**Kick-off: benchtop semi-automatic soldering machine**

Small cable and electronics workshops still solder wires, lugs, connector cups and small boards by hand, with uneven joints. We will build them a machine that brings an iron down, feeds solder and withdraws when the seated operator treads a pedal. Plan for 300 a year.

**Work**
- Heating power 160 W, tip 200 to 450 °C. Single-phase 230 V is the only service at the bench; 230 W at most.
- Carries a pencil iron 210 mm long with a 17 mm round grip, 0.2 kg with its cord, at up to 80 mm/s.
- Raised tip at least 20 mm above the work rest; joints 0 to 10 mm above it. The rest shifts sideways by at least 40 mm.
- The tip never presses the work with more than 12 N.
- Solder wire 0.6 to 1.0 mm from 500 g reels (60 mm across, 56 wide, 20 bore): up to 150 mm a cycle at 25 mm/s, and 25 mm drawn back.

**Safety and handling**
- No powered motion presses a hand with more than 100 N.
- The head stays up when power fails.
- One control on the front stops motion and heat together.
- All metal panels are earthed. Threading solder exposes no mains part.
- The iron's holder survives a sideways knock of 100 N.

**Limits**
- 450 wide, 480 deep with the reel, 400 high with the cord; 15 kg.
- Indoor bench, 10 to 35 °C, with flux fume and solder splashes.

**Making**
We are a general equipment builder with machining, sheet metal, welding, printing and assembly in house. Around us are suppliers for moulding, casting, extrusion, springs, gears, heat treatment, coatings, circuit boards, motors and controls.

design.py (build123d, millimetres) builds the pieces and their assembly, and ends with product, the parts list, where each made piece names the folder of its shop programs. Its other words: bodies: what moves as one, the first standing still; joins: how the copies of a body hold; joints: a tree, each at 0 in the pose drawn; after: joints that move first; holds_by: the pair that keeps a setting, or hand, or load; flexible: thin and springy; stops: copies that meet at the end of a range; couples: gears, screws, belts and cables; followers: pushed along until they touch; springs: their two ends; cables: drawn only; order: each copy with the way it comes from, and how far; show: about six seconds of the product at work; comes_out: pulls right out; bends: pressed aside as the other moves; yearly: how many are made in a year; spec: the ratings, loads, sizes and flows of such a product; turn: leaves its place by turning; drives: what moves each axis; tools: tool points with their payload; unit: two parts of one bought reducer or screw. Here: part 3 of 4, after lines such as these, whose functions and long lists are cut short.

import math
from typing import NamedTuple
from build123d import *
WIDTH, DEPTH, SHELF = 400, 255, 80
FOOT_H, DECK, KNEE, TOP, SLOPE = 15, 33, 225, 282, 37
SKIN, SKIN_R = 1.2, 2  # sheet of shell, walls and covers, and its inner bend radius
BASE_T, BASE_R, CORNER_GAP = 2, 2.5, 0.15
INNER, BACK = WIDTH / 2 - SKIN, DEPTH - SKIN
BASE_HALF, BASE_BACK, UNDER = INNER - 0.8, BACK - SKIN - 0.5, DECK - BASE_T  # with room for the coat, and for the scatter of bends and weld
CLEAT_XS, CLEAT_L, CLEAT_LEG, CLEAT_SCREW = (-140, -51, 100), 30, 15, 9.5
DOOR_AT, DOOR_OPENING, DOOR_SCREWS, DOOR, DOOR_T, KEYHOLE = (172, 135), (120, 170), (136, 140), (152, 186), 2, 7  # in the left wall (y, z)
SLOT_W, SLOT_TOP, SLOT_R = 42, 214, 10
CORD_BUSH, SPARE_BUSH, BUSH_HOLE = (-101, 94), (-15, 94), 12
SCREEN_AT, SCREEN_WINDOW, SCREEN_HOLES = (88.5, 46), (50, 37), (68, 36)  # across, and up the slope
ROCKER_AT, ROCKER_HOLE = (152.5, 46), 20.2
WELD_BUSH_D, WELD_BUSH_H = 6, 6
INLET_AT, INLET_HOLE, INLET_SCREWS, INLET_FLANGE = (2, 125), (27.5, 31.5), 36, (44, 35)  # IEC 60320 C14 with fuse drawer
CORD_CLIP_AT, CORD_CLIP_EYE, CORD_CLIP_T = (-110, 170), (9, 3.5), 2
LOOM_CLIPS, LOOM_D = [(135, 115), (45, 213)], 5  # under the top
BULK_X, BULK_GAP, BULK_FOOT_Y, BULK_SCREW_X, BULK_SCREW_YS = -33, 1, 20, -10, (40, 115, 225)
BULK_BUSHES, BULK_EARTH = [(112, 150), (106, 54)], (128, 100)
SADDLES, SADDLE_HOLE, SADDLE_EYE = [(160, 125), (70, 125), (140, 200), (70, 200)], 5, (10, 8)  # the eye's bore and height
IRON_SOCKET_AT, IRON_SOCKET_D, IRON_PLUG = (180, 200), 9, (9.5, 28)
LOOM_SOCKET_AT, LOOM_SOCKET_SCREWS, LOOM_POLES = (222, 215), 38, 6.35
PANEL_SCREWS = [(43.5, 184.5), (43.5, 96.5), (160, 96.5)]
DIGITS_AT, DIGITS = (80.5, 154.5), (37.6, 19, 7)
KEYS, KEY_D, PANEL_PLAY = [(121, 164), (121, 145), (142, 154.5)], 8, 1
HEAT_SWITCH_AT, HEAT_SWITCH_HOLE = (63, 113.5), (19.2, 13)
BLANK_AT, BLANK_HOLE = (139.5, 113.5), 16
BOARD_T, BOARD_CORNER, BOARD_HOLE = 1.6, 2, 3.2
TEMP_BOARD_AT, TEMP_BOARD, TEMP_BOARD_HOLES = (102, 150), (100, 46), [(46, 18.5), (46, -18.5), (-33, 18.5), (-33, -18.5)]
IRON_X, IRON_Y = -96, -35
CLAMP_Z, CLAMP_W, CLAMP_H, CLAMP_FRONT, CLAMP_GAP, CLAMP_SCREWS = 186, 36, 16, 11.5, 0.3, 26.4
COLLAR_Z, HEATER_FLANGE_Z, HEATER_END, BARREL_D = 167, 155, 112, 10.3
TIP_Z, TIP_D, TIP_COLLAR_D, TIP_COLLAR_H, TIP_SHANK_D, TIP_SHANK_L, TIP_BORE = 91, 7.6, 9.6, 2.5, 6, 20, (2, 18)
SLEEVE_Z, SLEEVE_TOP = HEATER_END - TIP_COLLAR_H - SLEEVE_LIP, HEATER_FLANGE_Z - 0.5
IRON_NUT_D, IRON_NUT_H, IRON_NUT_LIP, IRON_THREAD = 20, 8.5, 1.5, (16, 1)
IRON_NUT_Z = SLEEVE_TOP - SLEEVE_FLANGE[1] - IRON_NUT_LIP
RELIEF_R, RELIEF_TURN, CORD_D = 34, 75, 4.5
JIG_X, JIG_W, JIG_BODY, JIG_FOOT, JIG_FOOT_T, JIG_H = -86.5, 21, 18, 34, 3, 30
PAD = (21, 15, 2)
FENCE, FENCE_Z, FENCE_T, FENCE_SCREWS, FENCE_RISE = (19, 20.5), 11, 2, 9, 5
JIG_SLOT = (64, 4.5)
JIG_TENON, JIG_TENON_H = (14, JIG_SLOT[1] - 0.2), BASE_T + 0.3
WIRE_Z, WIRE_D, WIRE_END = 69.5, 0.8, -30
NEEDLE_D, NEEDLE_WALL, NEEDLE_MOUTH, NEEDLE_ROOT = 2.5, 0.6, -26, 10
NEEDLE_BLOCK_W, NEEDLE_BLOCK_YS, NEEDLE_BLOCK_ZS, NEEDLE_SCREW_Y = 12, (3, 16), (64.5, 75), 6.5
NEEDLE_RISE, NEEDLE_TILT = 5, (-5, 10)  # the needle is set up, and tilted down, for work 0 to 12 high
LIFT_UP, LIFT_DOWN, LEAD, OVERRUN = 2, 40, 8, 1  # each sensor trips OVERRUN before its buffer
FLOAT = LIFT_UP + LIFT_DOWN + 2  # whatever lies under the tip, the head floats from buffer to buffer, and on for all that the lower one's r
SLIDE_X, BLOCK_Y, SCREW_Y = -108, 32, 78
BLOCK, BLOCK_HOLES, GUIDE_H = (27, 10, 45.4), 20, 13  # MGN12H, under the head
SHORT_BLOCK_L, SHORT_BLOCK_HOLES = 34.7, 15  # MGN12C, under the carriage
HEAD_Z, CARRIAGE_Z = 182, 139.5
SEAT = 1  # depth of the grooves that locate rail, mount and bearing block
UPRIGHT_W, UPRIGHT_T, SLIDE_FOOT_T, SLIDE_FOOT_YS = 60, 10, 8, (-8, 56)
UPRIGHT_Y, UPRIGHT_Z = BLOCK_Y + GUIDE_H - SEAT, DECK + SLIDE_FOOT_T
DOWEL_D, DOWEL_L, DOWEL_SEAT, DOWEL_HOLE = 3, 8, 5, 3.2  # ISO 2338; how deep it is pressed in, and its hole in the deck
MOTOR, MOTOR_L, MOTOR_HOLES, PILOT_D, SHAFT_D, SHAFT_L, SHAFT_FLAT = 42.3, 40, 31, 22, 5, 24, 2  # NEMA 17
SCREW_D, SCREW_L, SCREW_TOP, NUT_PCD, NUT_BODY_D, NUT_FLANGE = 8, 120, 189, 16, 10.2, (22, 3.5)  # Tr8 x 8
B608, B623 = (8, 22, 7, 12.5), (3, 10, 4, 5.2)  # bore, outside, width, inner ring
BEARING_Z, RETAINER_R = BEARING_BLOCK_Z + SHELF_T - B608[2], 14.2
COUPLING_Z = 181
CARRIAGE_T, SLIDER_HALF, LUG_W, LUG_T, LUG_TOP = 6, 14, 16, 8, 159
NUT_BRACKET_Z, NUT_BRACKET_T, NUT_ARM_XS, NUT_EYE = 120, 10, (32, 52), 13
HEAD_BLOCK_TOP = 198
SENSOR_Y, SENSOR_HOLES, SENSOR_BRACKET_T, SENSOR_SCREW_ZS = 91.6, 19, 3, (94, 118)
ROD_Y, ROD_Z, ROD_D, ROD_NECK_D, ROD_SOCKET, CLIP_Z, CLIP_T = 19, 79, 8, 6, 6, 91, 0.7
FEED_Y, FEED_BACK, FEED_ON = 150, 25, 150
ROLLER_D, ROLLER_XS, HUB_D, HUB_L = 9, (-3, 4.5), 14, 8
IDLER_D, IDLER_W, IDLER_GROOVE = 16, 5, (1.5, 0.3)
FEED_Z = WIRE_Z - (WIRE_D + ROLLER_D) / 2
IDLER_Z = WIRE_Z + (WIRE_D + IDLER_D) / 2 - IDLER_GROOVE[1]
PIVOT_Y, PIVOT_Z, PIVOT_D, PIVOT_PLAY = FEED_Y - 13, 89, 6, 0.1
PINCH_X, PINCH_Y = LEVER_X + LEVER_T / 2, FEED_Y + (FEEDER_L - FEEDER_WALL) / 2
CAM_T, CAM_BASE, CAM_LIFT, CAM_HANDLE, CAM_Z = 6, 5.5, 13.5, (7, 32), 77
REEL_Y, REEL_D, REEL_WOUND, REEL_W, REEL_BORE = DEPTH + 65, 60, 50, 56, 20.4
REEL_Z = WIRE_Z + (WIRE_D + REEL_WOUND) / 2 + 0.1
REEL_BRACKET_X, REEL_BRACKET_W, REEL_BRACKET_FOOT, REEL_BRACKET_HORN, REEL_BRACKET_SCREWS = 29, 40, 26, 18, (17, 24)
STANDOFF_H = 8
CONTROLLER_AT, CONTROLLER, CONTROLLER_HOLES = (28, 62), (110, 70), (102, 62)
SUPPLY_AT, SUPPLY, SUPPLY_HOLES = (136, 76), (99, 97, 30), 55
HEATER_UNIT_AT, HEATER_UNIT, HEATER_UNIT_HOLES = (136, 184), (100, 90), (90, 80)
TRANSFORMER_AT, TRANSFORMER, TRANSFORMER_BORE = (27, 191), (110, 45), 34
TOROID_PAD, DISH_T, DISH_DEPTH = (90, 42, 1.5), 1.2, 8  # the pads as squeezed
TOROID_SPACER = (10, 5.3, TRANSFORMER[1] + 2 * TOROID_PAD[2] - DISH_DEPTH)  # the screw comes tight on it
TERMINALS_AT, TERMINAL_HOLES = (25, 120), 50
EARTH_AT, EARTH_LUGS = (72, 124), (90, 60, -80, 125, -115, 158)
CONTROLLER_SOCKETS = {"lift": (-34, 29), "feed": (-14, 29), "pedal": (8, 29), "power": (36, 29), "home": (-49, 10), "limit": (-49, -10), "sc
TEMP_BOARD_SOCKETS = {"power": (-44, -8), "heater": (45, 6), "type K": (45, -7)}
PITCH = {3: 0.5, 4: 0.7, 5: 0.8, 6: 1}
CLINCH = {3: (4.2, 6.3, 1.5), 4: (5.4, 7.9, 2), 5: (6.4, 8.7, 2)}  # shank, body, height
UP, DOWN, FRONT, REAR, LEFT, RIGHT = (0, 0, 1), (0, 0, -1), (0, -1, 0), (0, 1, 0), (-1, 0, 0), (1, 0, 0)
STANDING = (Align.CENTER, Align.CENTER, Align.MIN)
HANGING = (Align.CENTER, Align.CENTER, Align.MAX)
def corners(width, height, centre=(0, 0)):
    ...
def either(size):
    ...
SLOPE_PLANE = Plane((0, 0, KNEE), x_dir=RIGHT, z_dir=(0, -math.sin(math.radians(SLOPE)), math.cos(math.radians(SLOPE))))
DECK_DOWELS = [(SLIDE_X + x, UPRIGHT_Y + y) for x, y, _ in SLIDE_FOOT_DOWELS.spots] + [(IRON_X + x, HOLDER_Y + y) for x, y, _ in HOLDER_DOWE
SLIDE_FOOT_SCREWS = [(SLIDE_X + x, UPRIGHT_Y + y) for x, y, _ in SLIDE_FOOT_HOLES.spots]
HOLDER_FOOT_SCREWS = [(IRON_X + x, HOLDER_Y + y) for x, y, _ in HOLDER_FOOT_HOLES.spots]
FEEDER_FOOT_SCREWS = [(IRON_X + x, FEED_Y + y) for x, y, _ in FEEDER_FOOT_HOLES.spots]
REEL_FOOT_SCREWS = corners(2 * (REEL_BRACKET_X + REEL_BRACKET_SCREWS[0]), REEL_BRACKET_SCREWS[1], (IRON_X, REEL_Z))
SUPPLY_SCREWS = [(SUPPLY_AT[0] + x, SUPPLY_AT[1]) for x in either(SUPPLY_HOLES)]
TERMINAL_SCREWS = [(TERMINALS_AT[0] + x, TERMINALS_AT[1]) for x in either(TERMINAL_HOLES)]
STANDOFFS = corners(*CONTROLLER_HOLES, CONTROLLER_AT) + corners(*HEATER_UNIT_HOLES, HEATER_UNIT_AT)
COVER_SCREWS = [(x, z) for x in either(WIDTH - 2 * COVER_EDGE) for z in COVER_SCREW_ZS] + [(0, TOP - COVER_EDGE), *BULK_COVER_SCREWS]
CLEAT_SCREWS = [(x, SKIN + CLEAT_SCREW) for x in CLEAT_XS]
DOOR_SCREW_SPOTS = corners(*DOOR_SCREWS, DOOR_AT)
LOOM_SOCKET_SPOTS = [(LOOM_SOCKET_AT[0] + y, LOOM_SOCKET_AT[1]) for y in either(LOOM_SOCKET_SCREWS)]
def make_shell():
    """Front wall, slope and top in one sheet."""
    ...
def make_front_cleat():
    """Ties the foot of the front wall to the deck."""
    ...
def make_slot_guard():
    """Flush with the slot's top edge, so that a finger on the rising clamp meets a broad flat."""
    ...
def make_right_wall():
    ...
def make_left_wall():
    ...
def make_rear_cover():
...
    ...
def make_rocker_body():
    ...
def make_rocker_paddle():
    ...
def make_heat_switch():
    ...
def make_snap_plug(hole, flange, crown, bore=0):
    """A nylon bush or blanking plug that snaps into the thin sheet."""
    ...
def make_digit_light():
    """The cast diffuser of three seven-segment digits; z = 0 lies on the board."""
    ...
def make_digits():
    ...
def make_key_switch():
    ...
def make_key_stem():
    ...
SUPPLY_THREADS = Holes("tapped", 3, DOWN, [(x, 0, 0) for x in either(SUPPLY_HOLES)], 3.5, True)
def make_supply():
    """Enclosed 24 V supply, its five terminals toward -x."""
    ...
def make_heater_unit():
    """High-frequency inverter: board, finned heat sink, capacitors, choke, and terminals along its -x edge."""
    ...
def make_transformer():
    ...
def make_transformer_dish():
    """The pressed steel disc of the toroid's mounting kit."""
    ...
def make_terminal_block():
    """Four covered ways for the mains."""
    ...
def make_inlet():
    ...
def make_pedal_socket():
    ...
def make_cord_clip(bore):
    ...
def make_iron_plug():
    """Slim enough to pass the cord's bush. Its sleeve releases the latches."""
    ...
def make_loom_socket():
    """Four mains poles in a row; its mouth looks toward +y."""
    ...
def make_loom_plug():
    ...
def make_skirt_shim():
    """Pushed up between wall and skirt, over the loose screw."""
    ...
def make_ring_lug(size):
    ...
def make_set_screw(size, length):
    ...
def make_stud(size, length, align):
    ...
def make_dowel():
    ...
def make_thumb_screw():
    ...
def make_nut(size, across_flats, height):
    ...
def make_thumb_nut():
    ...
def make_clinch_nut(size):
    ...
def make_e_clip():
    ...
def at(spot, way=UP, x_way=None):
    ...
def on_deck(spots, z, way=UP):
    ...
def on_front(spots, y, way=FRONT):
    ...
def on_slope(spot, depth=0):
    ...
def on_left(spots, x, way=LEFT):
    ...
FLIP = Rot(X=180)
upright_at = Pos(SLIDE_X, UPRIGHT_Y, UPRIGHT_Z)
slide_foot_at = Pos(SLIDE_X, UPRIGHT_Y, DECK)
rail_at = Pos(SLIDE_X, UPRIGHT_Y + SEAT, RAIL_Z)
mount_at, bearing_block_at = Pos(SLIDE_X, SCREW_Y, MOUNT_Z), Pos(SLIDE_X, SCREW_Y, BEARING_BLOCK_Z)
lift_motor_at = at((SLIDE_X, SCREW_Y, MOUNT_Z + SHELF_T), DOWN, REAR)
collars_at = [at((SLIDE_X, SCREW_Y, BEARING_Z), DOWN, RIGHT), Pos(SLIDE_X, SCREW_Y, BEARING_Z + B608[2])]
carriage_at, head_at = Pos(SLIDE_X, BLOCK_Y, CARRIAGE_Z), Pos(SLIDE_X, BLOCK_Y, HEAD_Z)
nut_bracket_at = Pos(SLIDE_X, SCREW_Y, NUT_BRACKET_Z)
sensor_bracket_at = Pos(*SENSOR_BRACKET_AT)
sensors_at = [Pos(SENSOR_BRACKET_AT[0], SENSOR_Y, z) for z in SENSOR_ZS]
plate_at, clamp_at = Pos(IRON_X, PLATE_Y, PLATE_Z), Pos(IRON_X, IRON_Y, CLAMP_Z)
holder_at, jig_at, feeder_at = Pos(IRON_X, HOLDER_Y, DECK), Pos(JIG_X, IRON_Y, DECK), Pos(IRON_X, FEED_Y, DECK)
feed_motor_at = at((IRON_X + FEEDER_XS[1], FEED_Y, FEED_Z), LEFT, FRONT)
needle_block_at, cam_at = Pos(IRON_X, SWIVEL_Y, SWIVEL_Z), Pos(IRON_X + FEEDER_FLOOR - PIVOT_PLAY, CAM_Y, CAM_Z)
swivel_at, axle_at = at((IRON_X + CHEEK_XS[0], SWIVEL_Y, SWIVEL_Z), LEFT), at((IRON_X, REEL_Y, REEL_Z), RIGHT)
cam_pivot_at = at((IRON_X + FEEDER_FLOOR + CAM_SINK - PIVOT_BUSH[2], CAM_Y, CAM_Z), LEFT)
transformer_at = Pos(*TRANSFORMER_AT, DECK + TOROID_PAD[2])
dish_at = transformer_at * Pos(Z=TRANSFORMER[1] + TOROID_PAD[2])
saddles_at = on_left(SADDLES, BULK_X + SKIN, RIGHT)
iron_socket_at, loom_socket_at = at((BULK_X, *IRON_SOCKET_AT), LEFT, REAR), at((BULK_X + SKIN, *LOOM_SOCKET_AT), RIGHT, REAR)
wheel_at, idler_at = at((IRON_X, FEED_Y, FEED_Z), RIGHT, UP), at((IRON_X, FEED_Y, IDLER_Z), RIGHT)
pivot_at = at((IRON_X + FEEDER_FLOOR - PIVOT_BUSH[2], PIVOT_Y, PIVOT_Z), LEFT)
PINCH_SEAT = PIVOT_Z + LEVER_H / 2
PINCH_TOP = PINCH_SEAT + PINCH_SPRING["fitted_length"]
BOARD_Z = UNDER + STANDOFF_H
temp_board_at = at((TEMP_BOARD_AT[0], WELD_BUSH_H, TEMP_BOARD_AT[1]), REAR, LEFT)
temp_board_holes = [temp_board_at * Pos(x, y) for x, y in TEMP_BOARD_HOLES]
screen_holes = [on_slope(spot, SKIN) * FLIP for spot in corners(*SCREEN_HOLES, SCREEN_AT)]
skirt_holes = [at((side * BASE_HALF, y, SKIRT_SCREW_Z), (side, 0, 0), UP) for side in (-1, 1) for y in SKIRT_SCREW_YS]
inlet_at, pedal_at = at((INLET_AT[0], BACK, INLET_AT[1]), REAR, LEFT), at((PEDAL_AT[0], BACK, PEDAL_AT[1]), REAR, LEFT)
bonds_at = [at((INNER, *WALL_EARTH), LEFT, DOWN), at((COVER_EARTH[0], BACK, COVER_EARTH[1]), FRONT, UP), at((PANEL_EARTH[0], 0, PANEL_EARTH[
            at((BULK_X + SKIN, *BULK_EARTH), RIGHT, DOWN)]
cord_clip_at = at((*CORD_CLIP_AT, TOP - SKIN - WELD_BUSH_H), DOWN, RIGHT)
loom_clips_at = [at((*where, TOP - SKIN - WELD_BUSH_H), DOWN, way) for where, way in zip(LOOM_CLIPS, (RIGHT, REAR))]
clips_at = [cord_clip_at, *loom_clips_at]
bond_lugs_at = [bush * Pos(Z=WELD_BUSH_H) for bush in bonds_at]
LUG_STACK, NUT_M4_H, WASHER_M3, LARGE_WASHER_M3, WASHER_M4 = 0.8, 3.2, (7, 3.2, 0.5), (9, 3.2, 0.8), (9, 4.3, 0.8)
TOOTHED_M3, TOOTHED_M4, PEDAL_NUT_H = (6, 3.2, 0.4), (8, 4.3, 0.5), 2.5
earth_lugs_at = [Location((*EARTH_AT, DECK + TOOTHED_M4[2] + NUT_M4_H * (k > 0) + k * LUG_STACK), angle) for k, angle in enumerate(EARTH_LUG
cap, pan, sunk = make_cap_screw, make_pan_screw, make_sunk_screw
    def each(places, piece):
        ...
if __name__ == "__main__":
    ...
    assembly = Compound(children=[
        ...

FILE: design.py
        iron_socket_at * Pos(Z=-SKIN) * FLIP * make_nut(IRON_SOCKET_D, 11, 2),  # Iron socket nut-1
        iron_socket_at * make_iron_plug(),  # Iron plug-1
        loom_socket_at * make_loom_socket(),  # Loom socket-1
        loom_socket_at * make_loom_plug(),  # Loom plug-1
        *each(on_left(LOOM_SOCKET_SPOTS, BULK_X), make_clinch_nut(3)),  # Loom socket nut
        *each(on_left(LOOM_SOCKET_SPOTS, BULK_X + SKIN + 2.5, RIGHT), pan(3, 6)),  # Loom socket screw
        *each(on_deck([TRANSFORMER_AT], UNDER, DOWN), make_clinch_nut(5)),  # Transformer nut
        *each(on_deck(STANDOFFS, UNDER), make_tube(CLINCH[3][0], 3, STANDOFF_H)),  # Standoff
        Pos(*EARTH_AT, UNDER) * make_stud(4, 16, STANDING),  # Earth stud-1
        *each([earth_lugs_at[0] * Pos(Z=LUG_STACK), earth_lugs_at[-1] * Pos(Z=LUG_STACK + TOOTHED_M4[2])], make_nut(4, 7, NUT_M4_H)),  # Earth nut
        *each([Pos(*EARTH_AT, DECK), earth_lugs_at[-1] * Pos(Z=LUG_STACK)], make_tube(*TOOTHED_M4)),  # Earth lock washer
        *each(earth_lugs_at, make_ring_lug(4)),  # Earth lug
        Pos() * make_shell(),  # Shell-1
        Pos(X=WIDTH / 2) * make_right_wall(),  # Right wall-1
        Pos(X=-WIDTH / 2) * make_left_wall(),  # Left wall-1
        *each([hole * Pos(Z=WIDTH / 2 - BASE_HALF) for hole in skirt_holes], pan(3, 6)),  # Skirt screw
        *each(skirt_holes, make_skirt_shim()),  # Skirt shim
        *each([*screen_holes, *[hole * Pos(Z=-WELD_BUSH_H) for hole in temp_board_holes], *bonds_at, *[clip * Pos(Z=-WELD_BUSH_H) for clip in clips_at]], make_tube(WELD_BUSH_D, 3, WELD_BUSH_H)),  # Weld bush
        cord_clip_at * make_cord_clip(CORD_D),  # Cord clip-1
        *each(loom_clips_at, make_cord_clip(LOOM_D)),  # Loom clip
        *each([clip * Pos(Z=CORD_CLIP_T) for clip in clips_at], pan(3, 6)),  # Cord clip screw
        *each([Pos(x, SKIN, DECK) for x in CLEAT_XS], make_front_cleat()),  # Front cleat
        Pos(IRON_X, SKIN, SLOT_TOP) * make_slot_guard(),  # Slot guard-1
        *each(on_deck(CLEAT_SCREWS, DECK + SKIN), make_clinch_nut(3)),  # Cleat nut
        *each(on_deck(CLEAT_SCREWS, UNDER, DOWN), pan(3, 6)),  # Cleat screw
        *each(bond_lugs_at, make_ring_lug(3)),  # Bond lug
        *each([lug * Pos(Z=LUG_STACK) for lug in bond_lugs_at], make_tube(*TOOTHED_M3)),  # Bond lock washer
        *each([lug * Pos(Z=LUG_STACK + TOOTHED_M3[2]) for lug in bond_lugs_at], pan(3, 6)),  # Bond screw
        *each(on_front(PANEL_SCREWS, SKIN, REAR), make_clinch_nut(3)),  # Faceplate nut
        *each(on_front(COVER_SCREWS, BACK - SKIN), make_clinch_nut(3)),  # Cover nut
        *each(on_deck([CORD_BUSH, SPARE_BUSH], TOP), make_snap_plug(BUSH_HOLE, 14, 0.6, 10.4)),  # Cord bush
        on_slope(SCREEN_AT, SKIN + WELD_BUSH_H) * make_screen(),  # Screen-1
        *each([hole * Pos(Z=WELD_BUSH_H + BOARD_T) for hole in screen_holes], pan(3, 6)),  # Screen screw
        on_slope(ROCKER_AT) * make_rocker_body(),  # Main switch-1
        on_slope(ROCKER_AT) * make_rocker_paddle(),  # Main switch paddle-1
        Pos(TEMP_BOARD_AT[0], 0, TEMP_BOARD_AT[1]) * make_faceplate(),  # Faceplate-1
        *each(on_front(PANEL_SCREWS, -SKIN), pan(3, 5)),  # Faceplate screw
        temp_board_at * make_temperature_board(),  # Temperature board-1
        *each([hole * Pos(Z=BOARD_T) for hole in temp_board_holes], pan(3, 6)),  # Temperature board screw
        *each(on_front([DIGITS_AT], WELD_BUSH_H), make_digits()),  # Digits
        *each(on_front([DIGITS_AT], WELD_BUSH_H), make_digit_light()),  # Digit light
        *each(on_front(KEYS, WELD_BUSH_H), make_key_switch()),  # Key switch
        *each(on_front(KEYS, WELD_BUSH_H), make_key_stem()),  # Key stem
        *each(on_front(KEYS, WELD_BUSH_H - KEY_SWITCH_H + KEY_STEM[1]), make_key_cap()),  # Key cap
        *each(on_front([HEAT_SWITCH_AT], -SKIN), make_heat_switch()),  # Heater switch
        *each(on_front([BLANK_AT], -SKIN), make_snap_plug(BLANK_HOLE, 18.5, 1.5)),  # Blanking plug
        Pos(Y=BACK) * make_rear_cover(),  # Rear cover-1
        *each(on_front(COVER_SCREWS, DEPTH, REAR), pan(3, 5)),  # Cover screw
        *each(on_front(REEL_FOOT_SCREWS, BACK), make_clinch_nut(4)),  # Reel bracket nut
        *each(on_left(DOOR_SCREW_SPOTS, -INNER, RIGHT), make_clinch_nut(3)),  # Door nut
        Pos(-WIDTH / 2, *DOOR_AT) * make_reel_door(),  # Reel door-1
        *each(on_left(DOOR_SCREW_SPOTS, -WIDTH / 2 - DOOR_T), pan(3, 6)),  # Door screw
        inlet_at * make_inlet(),  # Mains inlet-1
        *each([inlet_at * Pos(x, 0, 3) for x in either(INLET_SCREWS)], pan(3, 8)),  # Inlet screw
        *each([inlet_at * Pos(x, 0, -SKIN) * FLIP * Rot(Z=30) for x in either(INLET_SCREWS)], make_nut(3, 5.5, 2.4)),  # Inlet nut
        pedal_at * make_pedal_socket(),  # Pedal socket-1
        pedal_at * Pos(Z=-SKIN) * FLIP * make_nut(12, 14, PEDAL_NUT_H),  # Pedal socket nut-1
        Pos(*CONTROLLER_AT, BOARD_Z) * make_controller_board(),  # Controller board-1
        Pos(*HEATER_UNIT_AT, BOARD_Z) * make_heater_unit(),  # Heater unit-1
        *each(on_deck(STANDOFFS, BOARD_Z + BOARD_T), pan(3, 6)),  # Board screw
        Pos(*SUPPLY_AT, DECK) * make_supply(),  # Power supply-1
        *each(on_deck(SUPPLY_SCREWS, UNDER, DOWN), pan(3, 5)),  # Supply screw
        transformer_at * make_transformer(),  # Transformer-1
        *each([place * Pos(Z=-TOROID_PAD[2]) for place in (transformer_at, dish_at)], make_tube(*TOROID_PAD)),  # Transformer pad
        dish_at * make_transformer_dish(),  # Transformer dish-1
        Pos(*TRANSFORMER_AT, DECK) * make_tube(*TOROID_SPACER),  # Transformer spacer-1
        dish_at * Pos(Z=DISH_T - DISH_DEPTH) * cap(5, 50),  # Transformer screw-1
        Pos(*TERMINALS_AT, DECK) * make_terminal_block(),  # Terminal block-1
        *each(on_deck(TERMINAL_SCREWS, DECK + 6), pan(3, 10)),  # Terminal screw
        upright_at * make_upright(),  # Upright-1
        slide_foot_at * make_slide_foot(),  # Slide foot-1
        *each(SLIDE_FOOT_SINKS.seats(slide_foot_at, -0.1), sunk(5, 20)),  # Upright screw
        *each(on_deck(SLIDE_FOOT_SCREWS, UNDER, DOWN), cap(5, 10)),  # Slide foot screw
        *each(on_deck(DECK_DOWELS, DECK + DOWEL_SEAT, DOWN), make_dowel()),  # Deck dowel
        *each(UPRIGHT_DOWELS.seats(upright_at, SEAT - UPRIGHT_T - DOWEL_L + DOWEL_SEAT), make_dowel()),  # Shelf dowel
        rail_at * make_guide_rail(),  # Guide rail-1
        *each(RAIL_HOLES.seats(rail_at), cap(3, 10)),  # Rail screw
        carriage_at * make_guide_block(SHORT_BLOCK_L, SHORT_BLOCK_THREADS),  # Short guide block-1
        head_at * make_guide_block(BLOCK[2], GUIDE_BLOCK_HOLES),  # Guide block-1
        bearing_block_at * make_bearing_block(),  # Bearing block-1
        mount_at * make_motor_mount(),  # Motor mount-1
        *each(UPRIGHT_SHELF_HOLES.seats(upright_at), cap(4, 20)),  # Mount screw
        Pos(SLIDE_X, SCREW_Y, BEARING_Z) * make_outer_ring(B608),  # Screw bearing outer ring-1
        Pos(SLIDE_X, SCREW_Y, BEARING_Z) * make_inner_ring(B608),  # Screw bearing inner ring-1
        *each(RETAINER_HOLES.seats(bearing_block_at), pan(4, 8)),  # Bearing screw
        *each([lift_motor_at, feed_motor_at], make_stepper()),  # Stepper
        *each([lift_motor_at, feed_motor_at * Rot(Z=90)], make_stepper_rotor()),  # Stepper rotor
        *each(MOUNT_MOTOR_HOLES.seats(mount_at), cap(3, 10)),  # Lift motor screw
        Pos(SLIDE_X, SCREW_Y, COUPLING_Z) * make_coupling(),  # Coupling-1
        *each([holes.seats(Pos(SLIDE_X, SCREW_Y, COUPLING_Z))[0] for holes in COUPLING_SCREWS], cap(3, 8)),  # Coupling screw
        Pos(SLIDE_X, SCREW_Y, SCREW_TOP) * make_lead_screw(),  # Lead screw-1
        *each(collars_at, make_set_collar()),  # Set collar
        *each([SET_COLLAR_HOLE.seats(place)[0] for place in collars_at], make_set_screw(3, 4)),  # Collar set screw
        *each(UPRIGHT_BUFFER_HOLES.seats(upright_at), make_pivot_bush()),  # Buffer bush
        *each(UPRIGHT_BUFFER_HOLES.seats(upright_at), make_buffer()),  # Buffer
        *each(UPRIGHT_BUFFER_HOLES.seats(upright_at, PIVOT_BUSH[2]), make_tube(*WASHER_M3)),  # Buffer washer
        *each(UPRIGHT_BUFFER_HOLES.seats(upright_at, PIVOT_BUSH[2] + WASHER_M3[2]), cap(3, 16)),  # Buffer screw
        sensor_bracket_at * make_sensor_bracket(),  # Sensor bracket-1
        *each(UPRIGHT_SENSOR_HOLES.seats(upright_at, SENSOR_BRACKET_T), cap(3, 10)),  # Sensor bracket screw
        *each(sensors_at, make_slot_sensor()),  # Slot sensor
        *each(SENSOR_HOLE_SET.seats(sensor_bracket_at, 3), pan(3, 6)),  # Sensor screw
        carriage_at * make_carriage(),  # Carriage-1

        *each(CARRIAGE_BLOCK_HOLES.seats(carriage_at), cap(3, 6)),  # Carriage screw
        nut_bracket_at * make_nut_bracket(),  # Nut bracket-1
        *each(CARRIAGE_ARM_HOLES.seats(carriage_at), cap(4, 16)),  # Nut bracket screw
        nut_bracket_at * Pos(Z=NUT_BRACKET_T) * make_screw_nut(),  # Screw nut-1
        *each(NUT_BRACKET_NUT_HOLES.seats(nut_bracket_at, NUT_FLANGE[1]), cap(3, 10)),  # Nut screw
        nut_bracket_at * Pos(0, NUT_EYE, NUT_BRACKET_T / 2) * make_sensor_flag(),  # Sensor flag-1
        *each(NUT_BRACKET_FLAG_HOLES.seats(nut_bracket_at, SKIN), cap(3, 8)),  # Flag screw
        head_at * make_head_block(),  # Head block-1
        *each(HEAD_BLOCK_GUIDE_HOLES.seats(head_at), cap(3, 8)),  # Head block screw
        Pos(SLIDE_X, ROD_Y, ROD_Z) * make_float_rod(),  # Float rod-1
        Pos(SLIDE_X, ROD_Y, CLIP_Z) * make_e_clip(),  # Rod clip-1
        Pos(SLIDE_X, ROD_Y, CLIP_Z + CLIP_T) * make_float_spring(),  # Float spring-1
        Pos(SLIDE_X, ROD_Y, HEAD_BLOCK_TOP) * make_tube(*WASHER_M4),  # Rod washer-1
        Pos(SLIDE_X, ROD_Y, HEAD_BLOCK_TOP + WASHER_M4[2]) * cap(4, 40),  # Rod screw-1
        plate_at * make_head_plate(),  # Head plate-1
        *each(PLATE_BLOCK_HOLES.seats(plate_at, -0.12) + PLATE_ARM_HOLES.seats(plate_at, -0.12), sunk(4, 16)),  # Plate screw
        clamp_at * make_clamp_arm(),  # Clamp arm-1
        clamp_at * make_clamp_cap(),  # Clamp cap-1
        *each(CAP_HOLES.seats(clamp_at), cap(4, 16)),  # Clamp screw
        clamp_at * make_iron_handle(),  # Iron handle-1
        clamp_at * make_iron_grip(),  # Iron grip-1
        clamp_at * make_iron_end_cap(),  # Iron end cap-1
        clamp_at * make_iron_strain_relief(),  # Iron strain relief-1
        clamp_at * make_iron_collar(),  # Iron collar-1
        clamp_at * make_iron_heater(),  # Iron heater-1
        clamp_at * make_iron_sensor(),  # Iron sensor-1
        Pos(IRON_X, IRON_Y, TIP_Z) * make_tip(),  # Tip-1
        Location((IRON_X, IRON_Y, SLEEVE_Z), 15) * make_tip_sleeve(),  # Tip sleeve-1
        Pos(IRON_X, IRON_Y, IRON_NUT_Z) * make_sleeve_nut(),  # Sleeve nut-1
        holder_at * make_needle_holder(),  # Needle holder-1
        *each(on_deck(HOLDER_FOOT_SCREWS, UNDER, DOWN), cap(3, 10)),  # Holder screw
        at((IRON_X, NEEDLE_MOUTH, WIRE_Z), REAR) * make_needle(),  # Needle-1
        needle_block_at * make_needle_block(),  # Needle block-1
        NEEDLE_CLAMP_HOLE.seats(needle_block_at, 16 + (NEEDLE_D - NEEDLE_BLOCK_W) / 2)[0] * cap(3, 16),  # Needle screw-1
        swivel_at * make_tube(*WASHER_M3),  # Swivel washer-1
        swivel_at * Pos(Z=WASHER_M3[2]) * cap(3, 8),  # Swivel screw-1
        jig_at * make_jig(),  # Jig-1
        jig_at * Pos(Z=JIG_H) * make_jig_pad(),  # Jig pad-1
        jig_at * Pos(X=-JIG_W / 2) * make_jig_fence(),  # Jig fence-1
        *each(JIG_FENCE_HOLES.seats(jig_at, FENCE_T), pan(3, 8)),  # Fence screw
        JIG_KEEPER_HOLE.seats(jig_at)[0] * make_tube(*LARGE_WASHER_M3),  # Jig washer-1
        JIG_KEEPER_HOLE.seats(jig_at, LARGE_WASHER_M3[2])[0] * cap(3, 8),  # Jig screw-1
        jig_at * Pos(JIG_LOCK_HOLE.spots[0]) * Pos(Z=4) * make_set_screw(4, 4),  # Jig lock screw-1
        feeder_at * make_feeder_body(),  # Feeder body-1
        *each(on_deck(FEEDER_FOOT_SCREWS, UNDER, DOWN), cap(4, 10)),  # Feeder screw
        *each(FEEDER_MOTOR_HOLES.seats(feeder_at), cap(3, 8)),  # Feed motor screw
        FEEDER_GUIDE_HOLES[0].seats(feeder_at)[0] * make_wire_guide(),  # Wire guide-1
        FEEDER_GUIDE_HOLES[1].seats(feeder_at)[0] * make_inlet_guide(),  # Inlet guide-1
        wheel_at * make_feed_wheel(),  # Feed wheel-1
        WHEEL_HOLE.seats(wheel_at, SHAFT_FLAT + 4 - HUB_D / 2)[0] * make_set_screw(3, 4),  # Wheel set screw-1
        Pos(IRON_X, PIVOT_Y, PIVOT_Z) * make_pinch_lever(),  # Pinch lever-1
        cam_at * make_release_cam(),  # Release cam-1
        *each([pivot_at * FLIP, cam_pivot_at * FLIP], make_pivot_bush()),  # Pivot bush
        *each([pivot_at, cam_pivot_at], make_tube(*WASHER_M3)),  # Pivot washer
        *each([place * Pos(Z=WASHER_M3[2]) for place in (pivot_at, cam_pivot_at)], cap(3, 16)),  # Pivot screw
        idler_at * make_idler_wheel(),  # Idler wheel-1
        idler_at * Pos(Z=-IDLER_W / 2) * make_outer_ring(B623),  # Idler bearing outer ring-1
        idler_at * Pos(Z=-IDLER_W / 2) * make_inner_ring(B623),  # Idler bearing inner ring-1
        idler_at * Pos(Z=-IDLER_W / 2) * FLIP * cap(3, 12),  # Idler screw-1
        FEEDER_STUD_HOLE.seats(feeder_at, 50 - 8)[0] * make_stud(4, 50, HANGING),  # Pinch stud-1
        Pos(IRON_X + PINCH_X, PINCH_Y, PINCH_SEAT) * make_pinch_spring(),  # Pinch spring-1
        Pos(IRON_X + PINCH_X, PINCH_Y, PINCH_TOP) * make_thumb_nut(),  # Pinch nut-1
        Pos(IRON_X + PINCH_X, PINCH_Y, PINCH_TOP + 9.2) * make_nut(4, 7, 2),  # Pinch lock nut-1
        at((IRON_X, NEEDLE_ROOT, WIRE_Z), REAR) * make_guide_tube(),  # Guide tube-1
        at((IRON_X, WIRE_END, WIRE_Z), REAR) * make_solder_wire(),  # Solder wire-1
        *each([at((IRON_X, DEPTH, REEL_Z), REAR, way) * Pos(X=REEL_BRACKET_X) for way in (LEFT, RIGHT)], make_reel_bracket()),  # Reel bracket
        *each(on_front(REEL_FOOT_SCREWS, DEPTH + BASE_T, REAR), pan(4, 6)),  # Reel bracket screw
        axle_at * make_reel_axle(),  # Reel axle-1
        axle_at * Pos(Z=AXLE_L / 2) * make_thumb_screw(),  # Axle screw-1
        at((IRON_X, REEL_Y, REEL_Z), RIGHT) * make_reel(),  # Solder reel-1
    ])


# ================================================================ the product
def made(name, material, finish):
    return {name: {"folder": name.lower().replace(" ", "_"), "material": material, "finish": finish}}


def bought(what, finish, material, grams, **more):
    return {"bought": what, "finish": finish, "material": material, "grams": grams, **more}


def standard(what, *names, **more):
    return {name: {"bought": what, **more} for name in names}


def threads(holes):
    return [{"male": False, "d": holes.size, "pitch": PITCH[holes.size], "from": spot, "to": tuple(Vector(spot) - Vector(holes.face) * holes.depth)} for spot in holes.spots]


def copies(name, count, first=1):
    return [f"{name}-{k}" for k in range(first, first + count)]


def put(what, way=None, travel=30):
    step = {"put": [what] if isinstance(what, str) else what}
    return {**step, "from": tuple(way), "travel": travel} if way else step


def group(name, way, travel, *steps):
    return [{"group": name, "steps": list(steps)}, put("@" + name, way, travel)]


def bond(k, way):
    return [put(f"{part}-{k}", way) for part in ("Bond lug", "Bond lock washer", "Bond screw")]


def spot(place, x=0, y=0, z=0):
    return tuple((place * Pos(x, y, z)).position)


def lead(d, finish, *points, moving=0):
    """A cable through the points; the first few may be fast to the head."""
    ways = [(Vector(points[min(k + 1, len(points) - 1)]) - Vector(p)).normalized() if k + 1 < len(points) else Vector() for k, p in enumerate(points)]
    ways = [(way + ways[k - 1]).normalized() for k, way in enumerate(ways)]
    return {"d": d, "finish": finish, "through": [["head" if k < moving else "frame", p, tuple(way)] for k, (p, way) in enumerate(zip(points, ways))]}


def rising(point, *heights):
    """A terminal, and the points straight above it."""
    return [(point[0], point[1], point[2] + h) for h in (0, *heights)]


def socket(name):
    x, y = CONTROLLER_SOCKETS[name]
    return rising((CONTROLLER_AT[0] + x, CONTROLLER_AT[1] + y, BOARD_Z + BOARD_T), 12, 26)


def way_of_block(column, row):
    return rising((TERMINALS_AT[0] + 9.5 * (column - 1.5), TERMINALS_AT[1] + 10 * (row - 0.5), DECK + 13), 8, 20)


def supply_terminal(k):
    return rising((SUPPLY_AT[0] - SUPPLY[0] / 2 + 7, SUPPLY_AT[1] + 9.5 * (2 - k), DECK + 20), 8, 22)


def heater_terminal(y):
    return rising((HEATER_UNIT_AT[0] - 43.5, HEATER_UNIT_AT[1] + y, BOARD_Z + 14), 10, 26)


def behind(place, x, y, depth):
    """A terminal at the back of a panel part, and the points straight behind it."""
    return [spot(place, x, y, -depth - more) for more in (0, 8, 20)]


def lug_end(place):
    return [spot(place, 14, 0, 2), spot(place, 17, 0, 2.5), spot(place, 22, 0, 7)]


def panel_socket(name):
    return [spot(temp_board_at, *TEMP_BOARD_SOCKETS[name], BOARD_T + h) for h in (0, 12, 26)]


def saddle(k, across=0, out=0):
    """Two points through a saddle's eye, toward the front."""
    return [spot(saddles_at[k], along, across, SADDLE_EYE[1] + out) for along in (5, -5)]


def bush(k, y=0, z=0):
    """Through a bush of the bulkhead, toward the mechanism."""
    return [(BULK_X + x, BULK_BUSHES[k][0] + y, BULK_BUSHES[k][1] + z) for x in (8, 2, -4)]


def pole(k, *heights):
    return [spot(loom_socket_at, LOOM_POLES * (k - 1.5), h, 5.5) for h in heights]


def loom(k, finish):
    """One of the four leads from the plug, through both clips, to the main switch."""
    (u, v), (reach, height) = corners(2, 2)[k], CORD_CLIP_EYE
    far, near = ([spot(clip, reach + u, y, height + v) for y in (-14, -5, 5, 14)] for clip in loom_clips_at[::-1])
    return lead(2, finish, *pole(k, 26, 36), (-12, 222 + u, 266 - v), *far, (105 + u, 212 + u, 268 - v), (141 + u, 170, 268 - v), *near,
                (147 + u, 87 + v, 252), (151 + 2 * u, 82 + v, 216 - 2 * v), *behind(main_switch_at, 4 * u, 4.5 * v, 25)[::-1])


def winding(angle):
    """Where a lead leaves the toroid, beside the dish."""
    return rising(spot(transformer_at * Rot(Z=angle), TRANSFORMER[0] / 2 - 5, 0, TRANSFORMER[1] - 1.3), 6, 16)


WHITE, ALLOY, SHEET = "#e3efe9 paint", "aluminium 6061-T6", "steel DC01"
LIVE, NEUTRAL, EARTH, GREY = "brown plastic", "blue plastic", "#7ab317 plastic", "dark grey plastic"
STEPPER = "stepper motor NEMA 17 x 40, 0.4 N m, 1.2 A, 1.8 deg"
GUIDE, SCREW_SET = "linear guide MGN12 x 150 with a long and a short block", "lead screw Tr8 x 8 x 120 with flanged nut"
HANDPIECE, ROCKER = "high-frequency soldering handpiece 150 W with thermocouple and cord", "round rocker switch 23 mm, two poles, 250 V 6 A, lit"
DISPLAY, TACTILE = "LED display, three digits 0.56 inch, common cathode", "tactile switch 6 x 6 x 7"
KEY_NAMES = ("up key", "down key", "set key")
ROLLER_MM = math.pi * ROLLER_D / 360  # of wire a degree
JIG_RANGE = [IRON_X - JIG_X + reach for reach in either(JIG_SLOT[0] - JIG_TENON[0])]
TOUCH = DECK + JIG_H + PAD[2] - TIP_Z
main_switch_at, heat_switch_at = on_slope(ROCKER_AT), on_front([HEAT_SWITCH_AT], -SKIN)[0]
cord_start = clamp_at * relief_station(RELIEF_TURN).location
SLOPE_IN = -SLOPE_PLANE.z_dir

product = {
    "name": "Semi-automatic soldering machine",
    "yearly": 300,
    "pieces": {
        **made("Base", SHEET, WHITE), **made("Shell", SHEET, WHITE), **made("Right wall", SHEET, WHITE), **made("Left wall", SHEET, WHITE),
        **made("Front cleat", SHEET, WHITE), **made("Reel door", "PC V0", "clear"), **made("Rear cover", SHEET, WHITE), **made("Faceplate", SHEET, "#d9e3d6 paint"), **made("Foot boss", "mild steel S235", WHITE),
        **made("Bulkhead", SHEET, WHITE), **made("Slot guard", SHEET, WHITE), **made("Controller board", "FR4", "green plastic"), **made("Temperature board", "FR4", "green plastic"),
        **made("Upright", ALLOY, "aluminium"), **made("Slide foot", ALLOY, "aluminium"), **made("Motor mount", ALLOY, "aluminium"),
        **made("Bearing block", ALLOY, "aluminium"), **made("Set collar", "free-cutting steel 11SMnPb30", "blackened steel"),
        **made("Carriage", ALLOY, "black anodised aluminium"), **made("Nut bracket", ALLOY, "black anodised aluminium"),
        **made("Sensor flag", SHEET, "zinc steel"), **made("Sensor bracket", SHEET, "zinc steel"),
        **made("Head block", ALLOY, "aluminium"), **made("Head plate", ALLOY, "aluminium"), **made("Clamp arm", ALLOY, "aluminium"), **made("Clamp cap", ALLOY, "aluminium"),
        **made("Float rod", "stainless steel 303", "stainless steel"), **made("Float spring", "spring steel", "blackened steel"),
        **made("Needle holder", ALLOY, "aluminium"), **made("Needle block", ALLOY, "aluminium"), **made("Needle", "stainless steel 304", "blackened steel"),
        **made("Jig", "mild steel S235", "nickel"), **made("Jig fence", SHEET, "blackened steel"),
        **made("Feeder body", ALLOY, "black anodised aluminium"), **made("Pinch lever", ALLOY, "aluminium"), **made("Pivot bush", "brass C360", "brass"),
        **made("Feed wheel", "case-hardening steel 16MnCr5", "steel"), **made("Idler wheel", "case-hardening steel 16MnCr5", "steel"),
        **made("Pinch spring", "spring steel", "steel"), **made("Wire guide", "brass C360", "brass"), **made("Inlet guide", "brass C360", "brass"),
        "Guide tube": {"folder": "guide_tube", "material": "PTFE", "finish": "white plastic", "flexible": True},
        **made("Release cam", "acetal (POM)", "white plastic"), **made("Reel bracket", SHEET, "zinc steel"), **made("Reel axle", "acetal (POM)", "white plastic"),
        "Buffer bush": {"folder": "pivot_bush", "material": "brass C360", "finish": "brass"},
        "Stepper": bought(STEPPER, "black paint", "steel", 225, threads=threads(STEPPER_HOLES)),
        "Stepper rotor": bought(STEPPER, "steel", "steel", 55),
        "Guide rail": bought(GUIDE, "steel", "steel", 98),
        "Guide block": bought(GUIDE, "steel", "steel", 54, threads=threads(GUIDE_BLOCK_HOLES)),
        "Short guide block": bought(GUIDE, "steel", "steel", 34, threads=threads(SHORT_BLOCK_THREADS)),
        "Lead screw": bought(SCREW_SET, "stainless steel", "stainless steel 304", 38),
        "Screw nut": bought(SCREW_SET, "brass", "brass", 12),
        "Coupling": bought("clamping beam coupling 19 x 22, bores 5 and 8", "aluminium", "aluminium", 14, threads=threads(COUPLING_THREADS[0]) + threads(COUPLING_THREADS[1])),
        "Buffer": bought("rubber sleeve 10 x 6 x 8", "black rubber", "rubber NBR", 0.5),
        "Slot sensor": bought("slot photo sensor 5 mm, 5 to 24 V, NPN", "black plastic", "PC", 3),
        "Iron handle": bought(HANDPIECE, "#555d5e plastic", "PPS-GF40", 20),
        "Iron grip": bought(HANDPIECE, "#1d2724 rubber", "silicone", 3),
        "Iron end cap": bought(HANDPIECE, "#17706c plastic", "PPS-GF40", 1),
        "Iron strain relief": bought(HANDPIECE, "black rubber", "silicone", 4),
        "Iron collar": bought(HANDPIECE, "black plastic", "PPS-GF40", 5),
        "Iron heater": bought(HANDPIECE, "stainless steel", "stainless steel 304", 32,
                              threads=[{"male": True, "d": IRON_THREAD[0], "pitch": IRON_THREAD[1], "from": (0, 0, HEATER_FLANGE_Z - CLAMP_Z), "to": (0, 0, HEATER_FLANGE_Z + 5 - CLAMP_Z)}]),
        "Iron sensor": bought(HANDPIECE, "green plastic", "stainless steel 304", 5),
        "Tip": bought("iron-plated copper soldering tip for the 150 W handpiece", "nickel", "copper", 13),
        "Tip sleeve": bought("vented tip sleeve of the 150 W handpiece", "stainless steel", "stainless steel 303", 10),
        "Sleeve nut": bought("knurled sleeve nut M16 x 1 of the 150 W handpiece", "blackened steel", "stainless steel 303", 8,
                             threads=[{"male": False, "d": IRON_THREAD[0], "pitch": IRON_THREAD[1], "from": (0, 0, IRON_NUT_H), "to": (0, 0, IRON_NUT_LIP + IRON_NUT_RELIEF[1])}]),
        "Iron plug": bought("keyed push-pull plug size 0B, five poles, 6.5 A", "chrome", "brass", 9),
        "Iron socket": bought("keyed push-pull socket size 0B, five poles, 6.5 A", "chrome", "brass", 6, threads=[{"male": True, "d": IRON_SOCKET_D, "pitch": 0.6, "from": (0, 0, 0), "to": (0, 0, -10)}]),
        "Iron socket nut": bought("nut M9 x 0.6 of the push-pull socket", "chrome", "brass", 0.7, threads=[{"male": False, "d": IRON_SOCKET_D, "pitch": 0.6, "from": (0, 0, 2), "to": (0, 0, 0)}]),
        "Loom socket": bought("keyed shrouded connector, four poles, 250 V 15 A, panel half", "white plastic", "PA6 V0", 6),
        "Loom plug": bought("keyed shrouded connector, four poles, 250 V 15 A, cable half with latch", "white plastic", "PA6 V0", 6),
        "Jig pad": bought("alumina ceramic tile 21 x 15 x 2", "white", "ceramic", 2.3),
        "Solder reel": bought("reel of solder wire, 500 g", "green plastic", "PP", 530, prop=True),
        "Solder wire": bought("solder wire 0.8 mm", "tin", "tin", 1.5, flexible=True),
        "Foot": bought("rubber foot 26 x 15 with steel washer, for M5", "black rubber", "rubber", 10),
        "Cord bush": bought("nylon snap bush for a 12 mm hole", "white plastic", "PA6", 0.5),
        "Lead bush": bought("nylon snap bush for a 12 mm hole", "white plastic", "PA6", 0.5),
        "Saddle": bought("nylon snap-in wire saddle for a 5 mm hole", "white plastic", "PA6", 0.5),
        "Axle screw": bought("flat knurled thumb screw DIN 653 M6 x 12", "zinc steel", "steel", 20, threads=[{"male": True, "d": 6, "pitch": PITCH[6], "from": (0, 0, 0), "to": (0, 0, -12)}]),
        "Blanking plug": bought("nylon snap plug for a 16 mm hole", "#d5dde0 plastic", "PA6", 0.7),
        "Screen": bought("serial touch screen 2.4 inch, 5 V 0.5 W", "#1c2a2e plastic", "glass", 26),
        "Main switch": bought(ROCKER, "black plastic", "PA6 V0", 6),
        "Main switch paddle": bought(ROCKER, "#b5121b plastic", "PC V0", 1),
        "Digits": bought(DISPLAY, "#1c1416 plastic", "PC", 4),
        "Digit light": bought(DISPLAY, "#f0342e plastic", "PC", 2),
        "Key switch": bought(TACTILE, "black plastic", "PA6", 0.2),
        "Key stem": bought(TACTILE, "black plastic", "PA6", 0.1),
        "Key cap": bought("round cap 8 mm for a 6 x 6 tactile switch", "aluminium", "aluminium", 0.6),
        "Power supply": bought("enclosed power supply 230 V to 24 V 3.2 A", "aluminium", "aluminium", 300, threads=threads(SUPPLY_THREADS)),
        "Heater unit": bought("high-frequency heater unit 160 W, 38 V 400 kHz, with over-temperature cut-out", "aluminium", "aluminium", 320),
        "Transformer": bought("toroidal transformer 230 V to 36 V 200 VA with thermal fuse", "#c9b26a plastic", "steel", 1900),
        "Transformer pad": bought("neoprene pad 90 mm of the toroid's mounting kit", "black rubber", "rubber CR", 9),
        "Transformer dish": bought("steel dish 90 mm of the toroid's mounting kit", "zinc steel", "steel", 60),
        "Transformer spacer": bought("spacer sleeve 10 x 5.3 x 40", "aluminium", "aluminium", 6),
        "Skirt shim": bought("slotted shim for M3, 0.8 or as the gap asks", "stainless steel", "stainless steel 304", 0.3),
        "Terminal block": bought("covered terminal block, four ways in two bridged pairs, 250 V 15 A", "black plastic", "PA6 V0", 25),
        "Mains inlet": bought("mains inlet IEC 60320 C14 with slow fuse 250 V 3.15 A", "black plastic", "PA6 V0", 18),
        "Pedal socket": bought("panel socket GX12, two pins", "chrome", "zinc", 8, threads=[{"male": True, "d": 12, "pitch": 1, "from": (0, 0, 0), "to": (0, 0, -10)}]),
        "Pedal socket nut": bought("nut M12 x 1 of the GX12 socket", "chrome", "brass", 1.2, threads=[{"male": False, "d": 12, "pitch": 1, "from": (0, 0, PEDAL_NUT_H), "to": (0, 0, 0)}]),
        "Cord clip": bought("nylon P-clip for a 4.5 mm cord", "white plastic", "PA6", 0.5),
        "Loom clip": bought("nylon P-clip for a 5 mm loom", "white plastic", "PA6", 0.5),
        "Jig washer": bought("large washer ISO 7093 M3", "zinc steel", "steel", 0.35),
        "Earth lug": bought("ring terminal M4", "tin", "copper", 1),
        "Bond lug": bought("ring terminal M3", "tin", "copper", 1),
        "Earth lock washer": bought("toothed lock washer DIN 6797 M4", "zinc steel", "spring steel", 0.1),
        "Bond lock washer": bought("toothed lock washer DIN 6797 M3", "zinc steel", "spring steel", 0.06),
        "Weld bush": bought("weld bush M3 x 6", "steel", "mild steel S235", 1, threads=[{"male": False, "d": 3, "pitch": PITCH[3], "from": (0, 0, WELD_BUSH_H), "to": (0, 0, 0)}]),
        **standard("SWITCH rocker", "Heater switch", finish="black plastic"),
        **standard("BEARING 608", "Screw bearing outer ring", "Screw bearing inner ring"),
        **standard("BEARING 623", "Idler bearing outer ring", "Idler bearing inner ring"),
        **standard("CLINCH M3", "Skirt nut", "Terminal nut", "Faceplate nut", "Cover nut", "Cleat nut", "Door nut", "Bulkhead nut", "Loom socket nut"),
        **standard("CLINCH M4", "Reel bracket nut"), **standard("CLINCH M5", "Transformer nut"),
        **standard("STANDOFF M3x8", "Standoff"), **standard("STUD M4x16", "Earth stud"), **standard("ROD M4x50", "Pinch stud"),
        **standard("ISO4032 M3", "Inlet nut"), **standard("ISO4032 M4", "Earth nut"), **standard("DIN466 M4", "Pinch nut"),
        **standard("ISO4035 M4", "Pinch lock nut"), **standard("ISO2338 3x8", "Deck dowel", "Shelf dowel"), **standard("ISO4026 M4x4", "Jig lock screw", finish="blackened steel"),
        **standard("ISO7089 M3", "Pivot washer", "Buffer washer", "Swivel washer"), **standard("ISO7089 M4", "Rod washer"), **standard("DIN6799 6", "Rod clip", finish="blackened steel"),
        **standard("ISO7045 M3x5", "Faceplate screw", "Cover screw", "Supply screw"),
        **standard("ISO7045 M3x6", "Skirt screw", "Cleat screw", "Door screw", "Bond screw", "Cord clip screw", "Screen screw", "Temperature board screw", "Board screw", "Sensor screw",
                   "Bulkhead screw", "Loom socket screw"),
        **standard("ISO7045 M3x8", "Inlet screw", "Fence screw"), **standard("ISO7045 M3x10", "Terminal screw"),
        **standard("ISO7045 M4x6", "Reel bracket screw"), **standard("ISO7045 M4x8", "Bearing screw"), **standard("ISO7045 M5x16", "Foot screw"),
        **standard("ISO4762 M3x6", "Carriage screw"), **standard("ISO4762 M3x8", "Coupling screw", "Flag screw", "Head block screw", "Feed motor screw", "Jig screw", "Swivel screw"),
        **standard("ISO4762 M3x10", "Rail screw", "Lift motor screw", "Sensor bracket screw", "Nut screw", "Holder screw"), **standard("ISO4762 M3x12", "Idler screw"),
        **standard("ISO4762 M3x16", "Pivot screw", "Buffer screw"), **standard("ISO4762 M3x16", "Needle screw", finish="blackened steel"),
        **standard("ISO4762 M4x10", "Feeder screw"), **standard("ISO4762 M4x16", "Nut bracket screw", "Clamp screw", finish="stainless steel"),
        **standard("ISO4762 M4x20", "Mount screw"), **standard("ISO4762 M4x40", "Rod screw", finish="stainless steel"),
        **standard("ISO4762 M5x10", "Slide foot screw"), **standard("ISO4762 M5x50", "Transformer screw"),
        **standard("ISO10642 M4x16", "Plate screw", finish="stainless steel"), **standard("ISO10642 M5x20", "Upright screw"), **standard("ISO4026 M3x4", "Collar set screw", "Wheel set screw"),
    },
    "bodies": {
        "frame": ["Base-1"],
        "carriage": ["Short guide block-1", "Carriage-1", "Nut bracket-1", "Screw nut-1", "Sensor flag-1",
                     *copies("Carriage screw", 4), *copies("Nut bracket screw", 2), *copies("Nut screw", 4), *copies("Flag screw", 2)],
        "head": ["Guide block-1", "Head block-1", "Float rod-1", "Rod clip-1", "Float spring-1", "Rod washer-1", "Rod screw-1", "Head plate-1", "Clamp arm-1", "Clamp cap-1",
                 "Iron handle-1", "Iron grip-1", "Iron end cap-1", "Iron strain relief-1", "Iron collar-1", "Iron heater-1", "Iron sensor-1", "Tip-1", "Tip sleeve-1", "Sleeve nut-1",
                 *copies("Head block screw", 4), *copies("Plate screw", 4), *copies("Clamp screw", 2)],
        "screw": ["Stepper rotor-1", "Coupling-1", "Lead screw-1", "Screw bearing inner ring-1", *copies("Coupling screw", 2), *copies("Set collar", 2), *copies("Collar set screw", 2)],
        "roller": ["Stepper rotor-2", "Feed wheel-1", "Wheel set screw-1"],
        "lever": ["Pinch lever-1", "Idler bearing inner ring-1", "Idler screw-1"],
        "idler": ["Idler wheel-1", "Idler bearing outer ring-1"],
        "solder": ["Solder wire-1"],
        "reel": ["Solder reel-1"],
        "jig": ["Jig-1", "Jig pad-1", "Jig fence-1", *copies("Fence screw", 2), "Jig washer-1", "Jig screw-1", "Jig lock screw-1"],
        "needle": ["Needle block-1", "Needle-1", "Needle screw-1", "Swivel screw-1", "Swivel washer-1"],
        "cam": ["Release cam-1"],
        **{name: [f"Key stem-{k}", f"Key cap-{k}"] for k, name in enumerate(KEY_NAMES, 1)},
    },
    "joins": [
        # The walls have TIG seams, dressed flush; cleats and guard are spot welded, and the bushes stud welded through a template.
        ["Right wall-1", "Shell-1", "weld"], ["Left wall-1", "Shell-1", "weld"],
        *[[cleat, "Shell-1", "weld"] for cleat in copies("Front cleat", 3)], ["Slot guard-1", "Shell-1", "weld"],
        *[[boss, "Base-1", "weld"] for boss in copies("Foot boss", 4)],
        *[[stud, sheet, "weld"] for stud, sheet in zip(copies("Weld bush", 15), ["Shell-1"] * 4 + ["Faceplate-1"] * 4 + ["Right wall-1", "Rear cover-1", "Faceplate-1", "Bulkhead-1"] + ["Shell-1"] * 3)],
        *[[part, "Base-1", "press"] for part in copies("Skirt nut", 4) + copies("Terminal nut", 2) + copies("Bulkhead nut", 3) + copies("Standoff", 8) + ["Transformer nut-1", "Earth stud-1"]],
        *[[nut, "Shell-1", "press"] for nut in copies("Faceplate nut", 3)], *[[nut, "Left wall-1", "press"] for nut in copies("Door nut", 4)],
        *[[nut, "Rear cover-1", "press"] for nut in copies("Reel bracket nut", 4)], *[[nut, "Bulkhead-1", "press"] for nut in copies("Loom socket nut", 2) + copies("Cover nut", 2, 8)],
        *[[pin, part, "press"] for pin, part in zip(copies("Deck dowel", 4) + copies("Shelf dowel", 2), ["Slide foot-1"] * 2 + ["Needle holder-1"] * 2 + ["Upright-1"] * 2)],
        *[[part, "Bulkhead-1", "snap"] for part in copies("Lead bush", 2) + copies("Saddle", 4)],
        ["Iron plug-1", "Iron socket-1", "snap"], ["Loom plug-1", "Loom socket-1", "snap"],
        *[[nut, cleat, "press"] for nut, cleat in zip(copies("Cleat nut", 3), copies("Front cleat", 3))],
        *[[nut, sheet, "press"] for nut, sheet in zip(copies("Cover nut", 7), ["Left wall-1"] * 3 + ["Right wall-1"] * 3 + ["Shell-1"])],
        *[[part, "Shell-1", "snap"] for part in copies("Cord bush", 2) + ["Main switch-1"]],
        ["Heater switch-1", "Faceplate-1", "snap"], ["Blanking plug-1", "Faceplate-1", "snap"],
        *[[part, "Temperature board-1", "solder"] for part in copies("Key switch", 3) + ["Digits-1"]],
        *[[key, stem, "glue"] for key, stem in zip(copies("Key cap", 3), copies("Key stem", 3))],
        ["Coupling-1", "Stepper rotor-1", "clamp"], ["Coupling-1", "Lead screw-1", "clamp"],
        ["Iron grip-1", "Clamp arm-1", "clamp"], ["Iron grip-1", "Clamp cap-1", "clamp"],
        ["Rod clip-1", "Float rod-1", "snap"],
        ["Jig pad-1", "Jig-1", "glue"],  # ceramic cement
        ["Wire guide-1", "Feeder body-1", "glue"], ["Inlet guide-1", "Feeder body-1", "glue"],  # retaining compound
        ["Pinch stud-1", "Feeder body-1", "glue"], ["Wheel set screw-1", "Feed wheel-1", "glue"], ["Idler screw-1", "Pinch lever-1", "glue"], ["Pivot screw-1", "Feeder body-1", "glue"],
        ["Pivot screw-2", "Feeder body-1", "glue"], ["Transformer screw-1", "Transformer nut-1", "glue"],
        ["Rod screw-1", "Float rod-1", "glue"], *[[screw, collar, "glue"] for screw, collar in zip(copies("Collar set screw", 2), copies("Set collar", 2))],
        ["Idler bearing outer ring-1", "Idler wheel-1", "press"], ["Guide tube-1", "Wire guide-1", "press"],
    ],

    "joints": [
        {"name": "lift", "type": "slide", "on": "frame", "moves": "carriage", "at": (SLIDE_X, UPRIGHT_Y - 4, CARRIAGE_Z), "axis": UP, "range": [-LIFT_DOWN, LIFT_UP]},
        # The work lifts the head as the carriage goes on down
        {"name": "float", "type": "slide", "on": "carriage", "moves": "head", "at": (SLIDE_X, ROD_Y, LUG_TOP), "axis": UP, "range": [0, FLOAT], "after": {"lift": -LIFT_DOWN}},
        {"name": "lead screw", "type": "hinge", "on": "frame", "moves": "screw", "at": (SLIDE_X, SCREW_Y, BEARING_Z), "axis": UP},
        {"name": "feed", "type": "hinge", "on": "frame", "moves": "roller", "at": (IRON_X, FEED_Y, FEED_Z), "axis": RIGHT, "range": [-FEED_BACK / ROLLER_MM, FEED_ON / ROLLER_MM]},
        {"name": "wire", "type": "slide", "on": "frame", "moves": "solder", "at": (IRON_X, FEED_Y, WIRE_Z), "axis": FRONT, "range": [-FEED_BACK, FEED_ON], "comes_out": True},
        {"name": "pinch", "type": "hinge", "on": "frame", "moves": "lever", "at": (IRON_X + PINCH_X, PIVOT_Y, PIVOT_Z), "axis": RIGHT, "range": [0, LEVER_OPEN]},
        {"name": "release", "type": "hinge", "on": "frame", "moves": "cam", "at": spot(cam_at, -CAM_T / 2), "axis": RIGHT, "range": [0, 90 + LEVER_HELD], "holds_by": "hand"},
        {"name": "idler", "type": "hinge", "on": "lever", "moves": "idler", "at": (IRON_X, FEED_Y, IDLER_Z), "axis": RIGHT},
        {"name": "pay out", "type": "hinge", "on": "frame", "moves": "reel", "at": (IRON_X, REEL_Y, REEL_Z), "axis": RIGHT},
        {"name": "jig", "type": "slide", "on": "frame", "moves": "jig", "at": (JIG_X, IRON_Y, DECK), "axis": RIGHT, "range": JIG_RANGE, "holds_by": ["Jig lock screw-1", "Base-1"]},
        # Set through the left wall with a long key; the tube and the wire bend with it
        {"name": "aim", "type": "turn-slide", "on": "frame", "moves": "needle", "at": spot(swivel_at), "axis": UP, "about": RIGHT,
         "range": {"slide": [0, NEEDLE_RISE], "turn": NEEDLE_TILT}, "after": {"aim.slide": NEEDLE_RISE}, "holds_by": ["Swivel washer-1", "Needle holder-1"]},
        # A finger presses each key, and the dome in its switch returns it
        *[{"name": name, "type": "slide", "on": "frame", "moves": name, "at": (x, 3, z), "axis": REAR, "range": [0, KEY_TRAVEL], "holds_by": "hand"} for name, (x, z) in zip(KEY_NAMES, KEYS)],
    ],
    "stops": [
        {"joint": "lift", "at": -LIFT_DOWN, "between": ["Nut bracket-1", "Buffer-1"]}, {"joint": "lift", "at": LIFT_UP, "between": ["Nut bracket-1", "Buffer-2"]},
        {"joint": "float", "at": 0, "between": ["Head block-1", "Carriage-1"]}, {"joint": "float", "at": FLOAT, "between": ["Float rod-1", "Carriage-1"]},
        {"joint": "pinch", "at": LEVER_OPEN, "between": ["Pinch lever-1", "Feeder body-1"]},
        *[{"joint": "release", "at": end, "between": ["Release cam-1", "Feeder body-1"]} for end in (0, 90 + LEVER_HELD)],
        *[{"joint": "jig", "at": end, "between": ["Jig-1", "Base-1"]} for end in JIG_RANGE],
        *[{"joint": "aim.slide", "at": end, "between": ["Swivel screw-1", "Needle holder-1"]} for end in (0, NEEDLE_RISE)],
    ],
    "couples": [
        {"follows": "lead screw", "drive": "lift", "ratio": -360 / LEAD, "between": ["Lead screw-1", "Screw nut-1"], "unit": True},
        {"follows": "wire", "drive": "feed", "between": ["Solder wire-1", "Feed wheel-1"], "friction": True},
        {"follows": "idler", "drive": "wire", "between": ["Idler wheel-1", "Solder wire-1"], "friction": True},
    ],
    "followers": [{"joint": "float", "between": ["Tip-1", "Jig pad-1"], "toward": -1}, {"joint": "pinch", "between": ["Pinch lever-1", "Release cam-1"], "toward": -1}],
    "bends": [[soft, part] for soft in ("Solder wire-1", "Guide tube-1") for part in ("Needle-1", "Needle block-1")],
    "springs": [
        {"copy": "Float spring-1", "from": ["head", (SLIDE_X, ROD_Y, CLIP_Z + CLIP_T)], "to": ["carriage", (SLIDE_X, ROD_Y, LUG_TOP - LUG_T)]},
        {"copy": "Pinch spring-1", "from": ["lever", (IRON_X + PINCH_X, PINCH_Y, PINCH_SEAT)], "to": ["frame", (IRON_X + PINCH_X, PINCH_Y, PINCH_TOP)]},
    ],
    # The lift's driver is set and sealed at 0.38 A: 0.127 N m holding, 0.075 running. The screw passes on 66 to 75 % at 8 mm a turn: 39 N running, 75 N at most in a stall.
    # At its top speed of 80 mm/s the motor turns at 600 rpm and gives 4.7 W; its windings then need 18 of the 24 V.
    # Downward the tip presses with the head's weight and the float spring alone, 11 N at most. Without current the motor's detent holds the head.
    "drives": [
        {"joint": "lift", "by": ["Stepper-1", "Stepper rotor-1"], "rated": 39, "peak": 75, "speed": 80, "brake": False},
        {"joint": "feed", "by": ["Stepper-2", "Stepper rotor-2"], "rated": 0.25, "peak": 0.33, "speed": 360, "brake": False},
    ],
    "tools": [{"on": "Tip-1", "at": (IRON_X, IRON_Y, TIP_Z), "payload_kg": 0.2}],
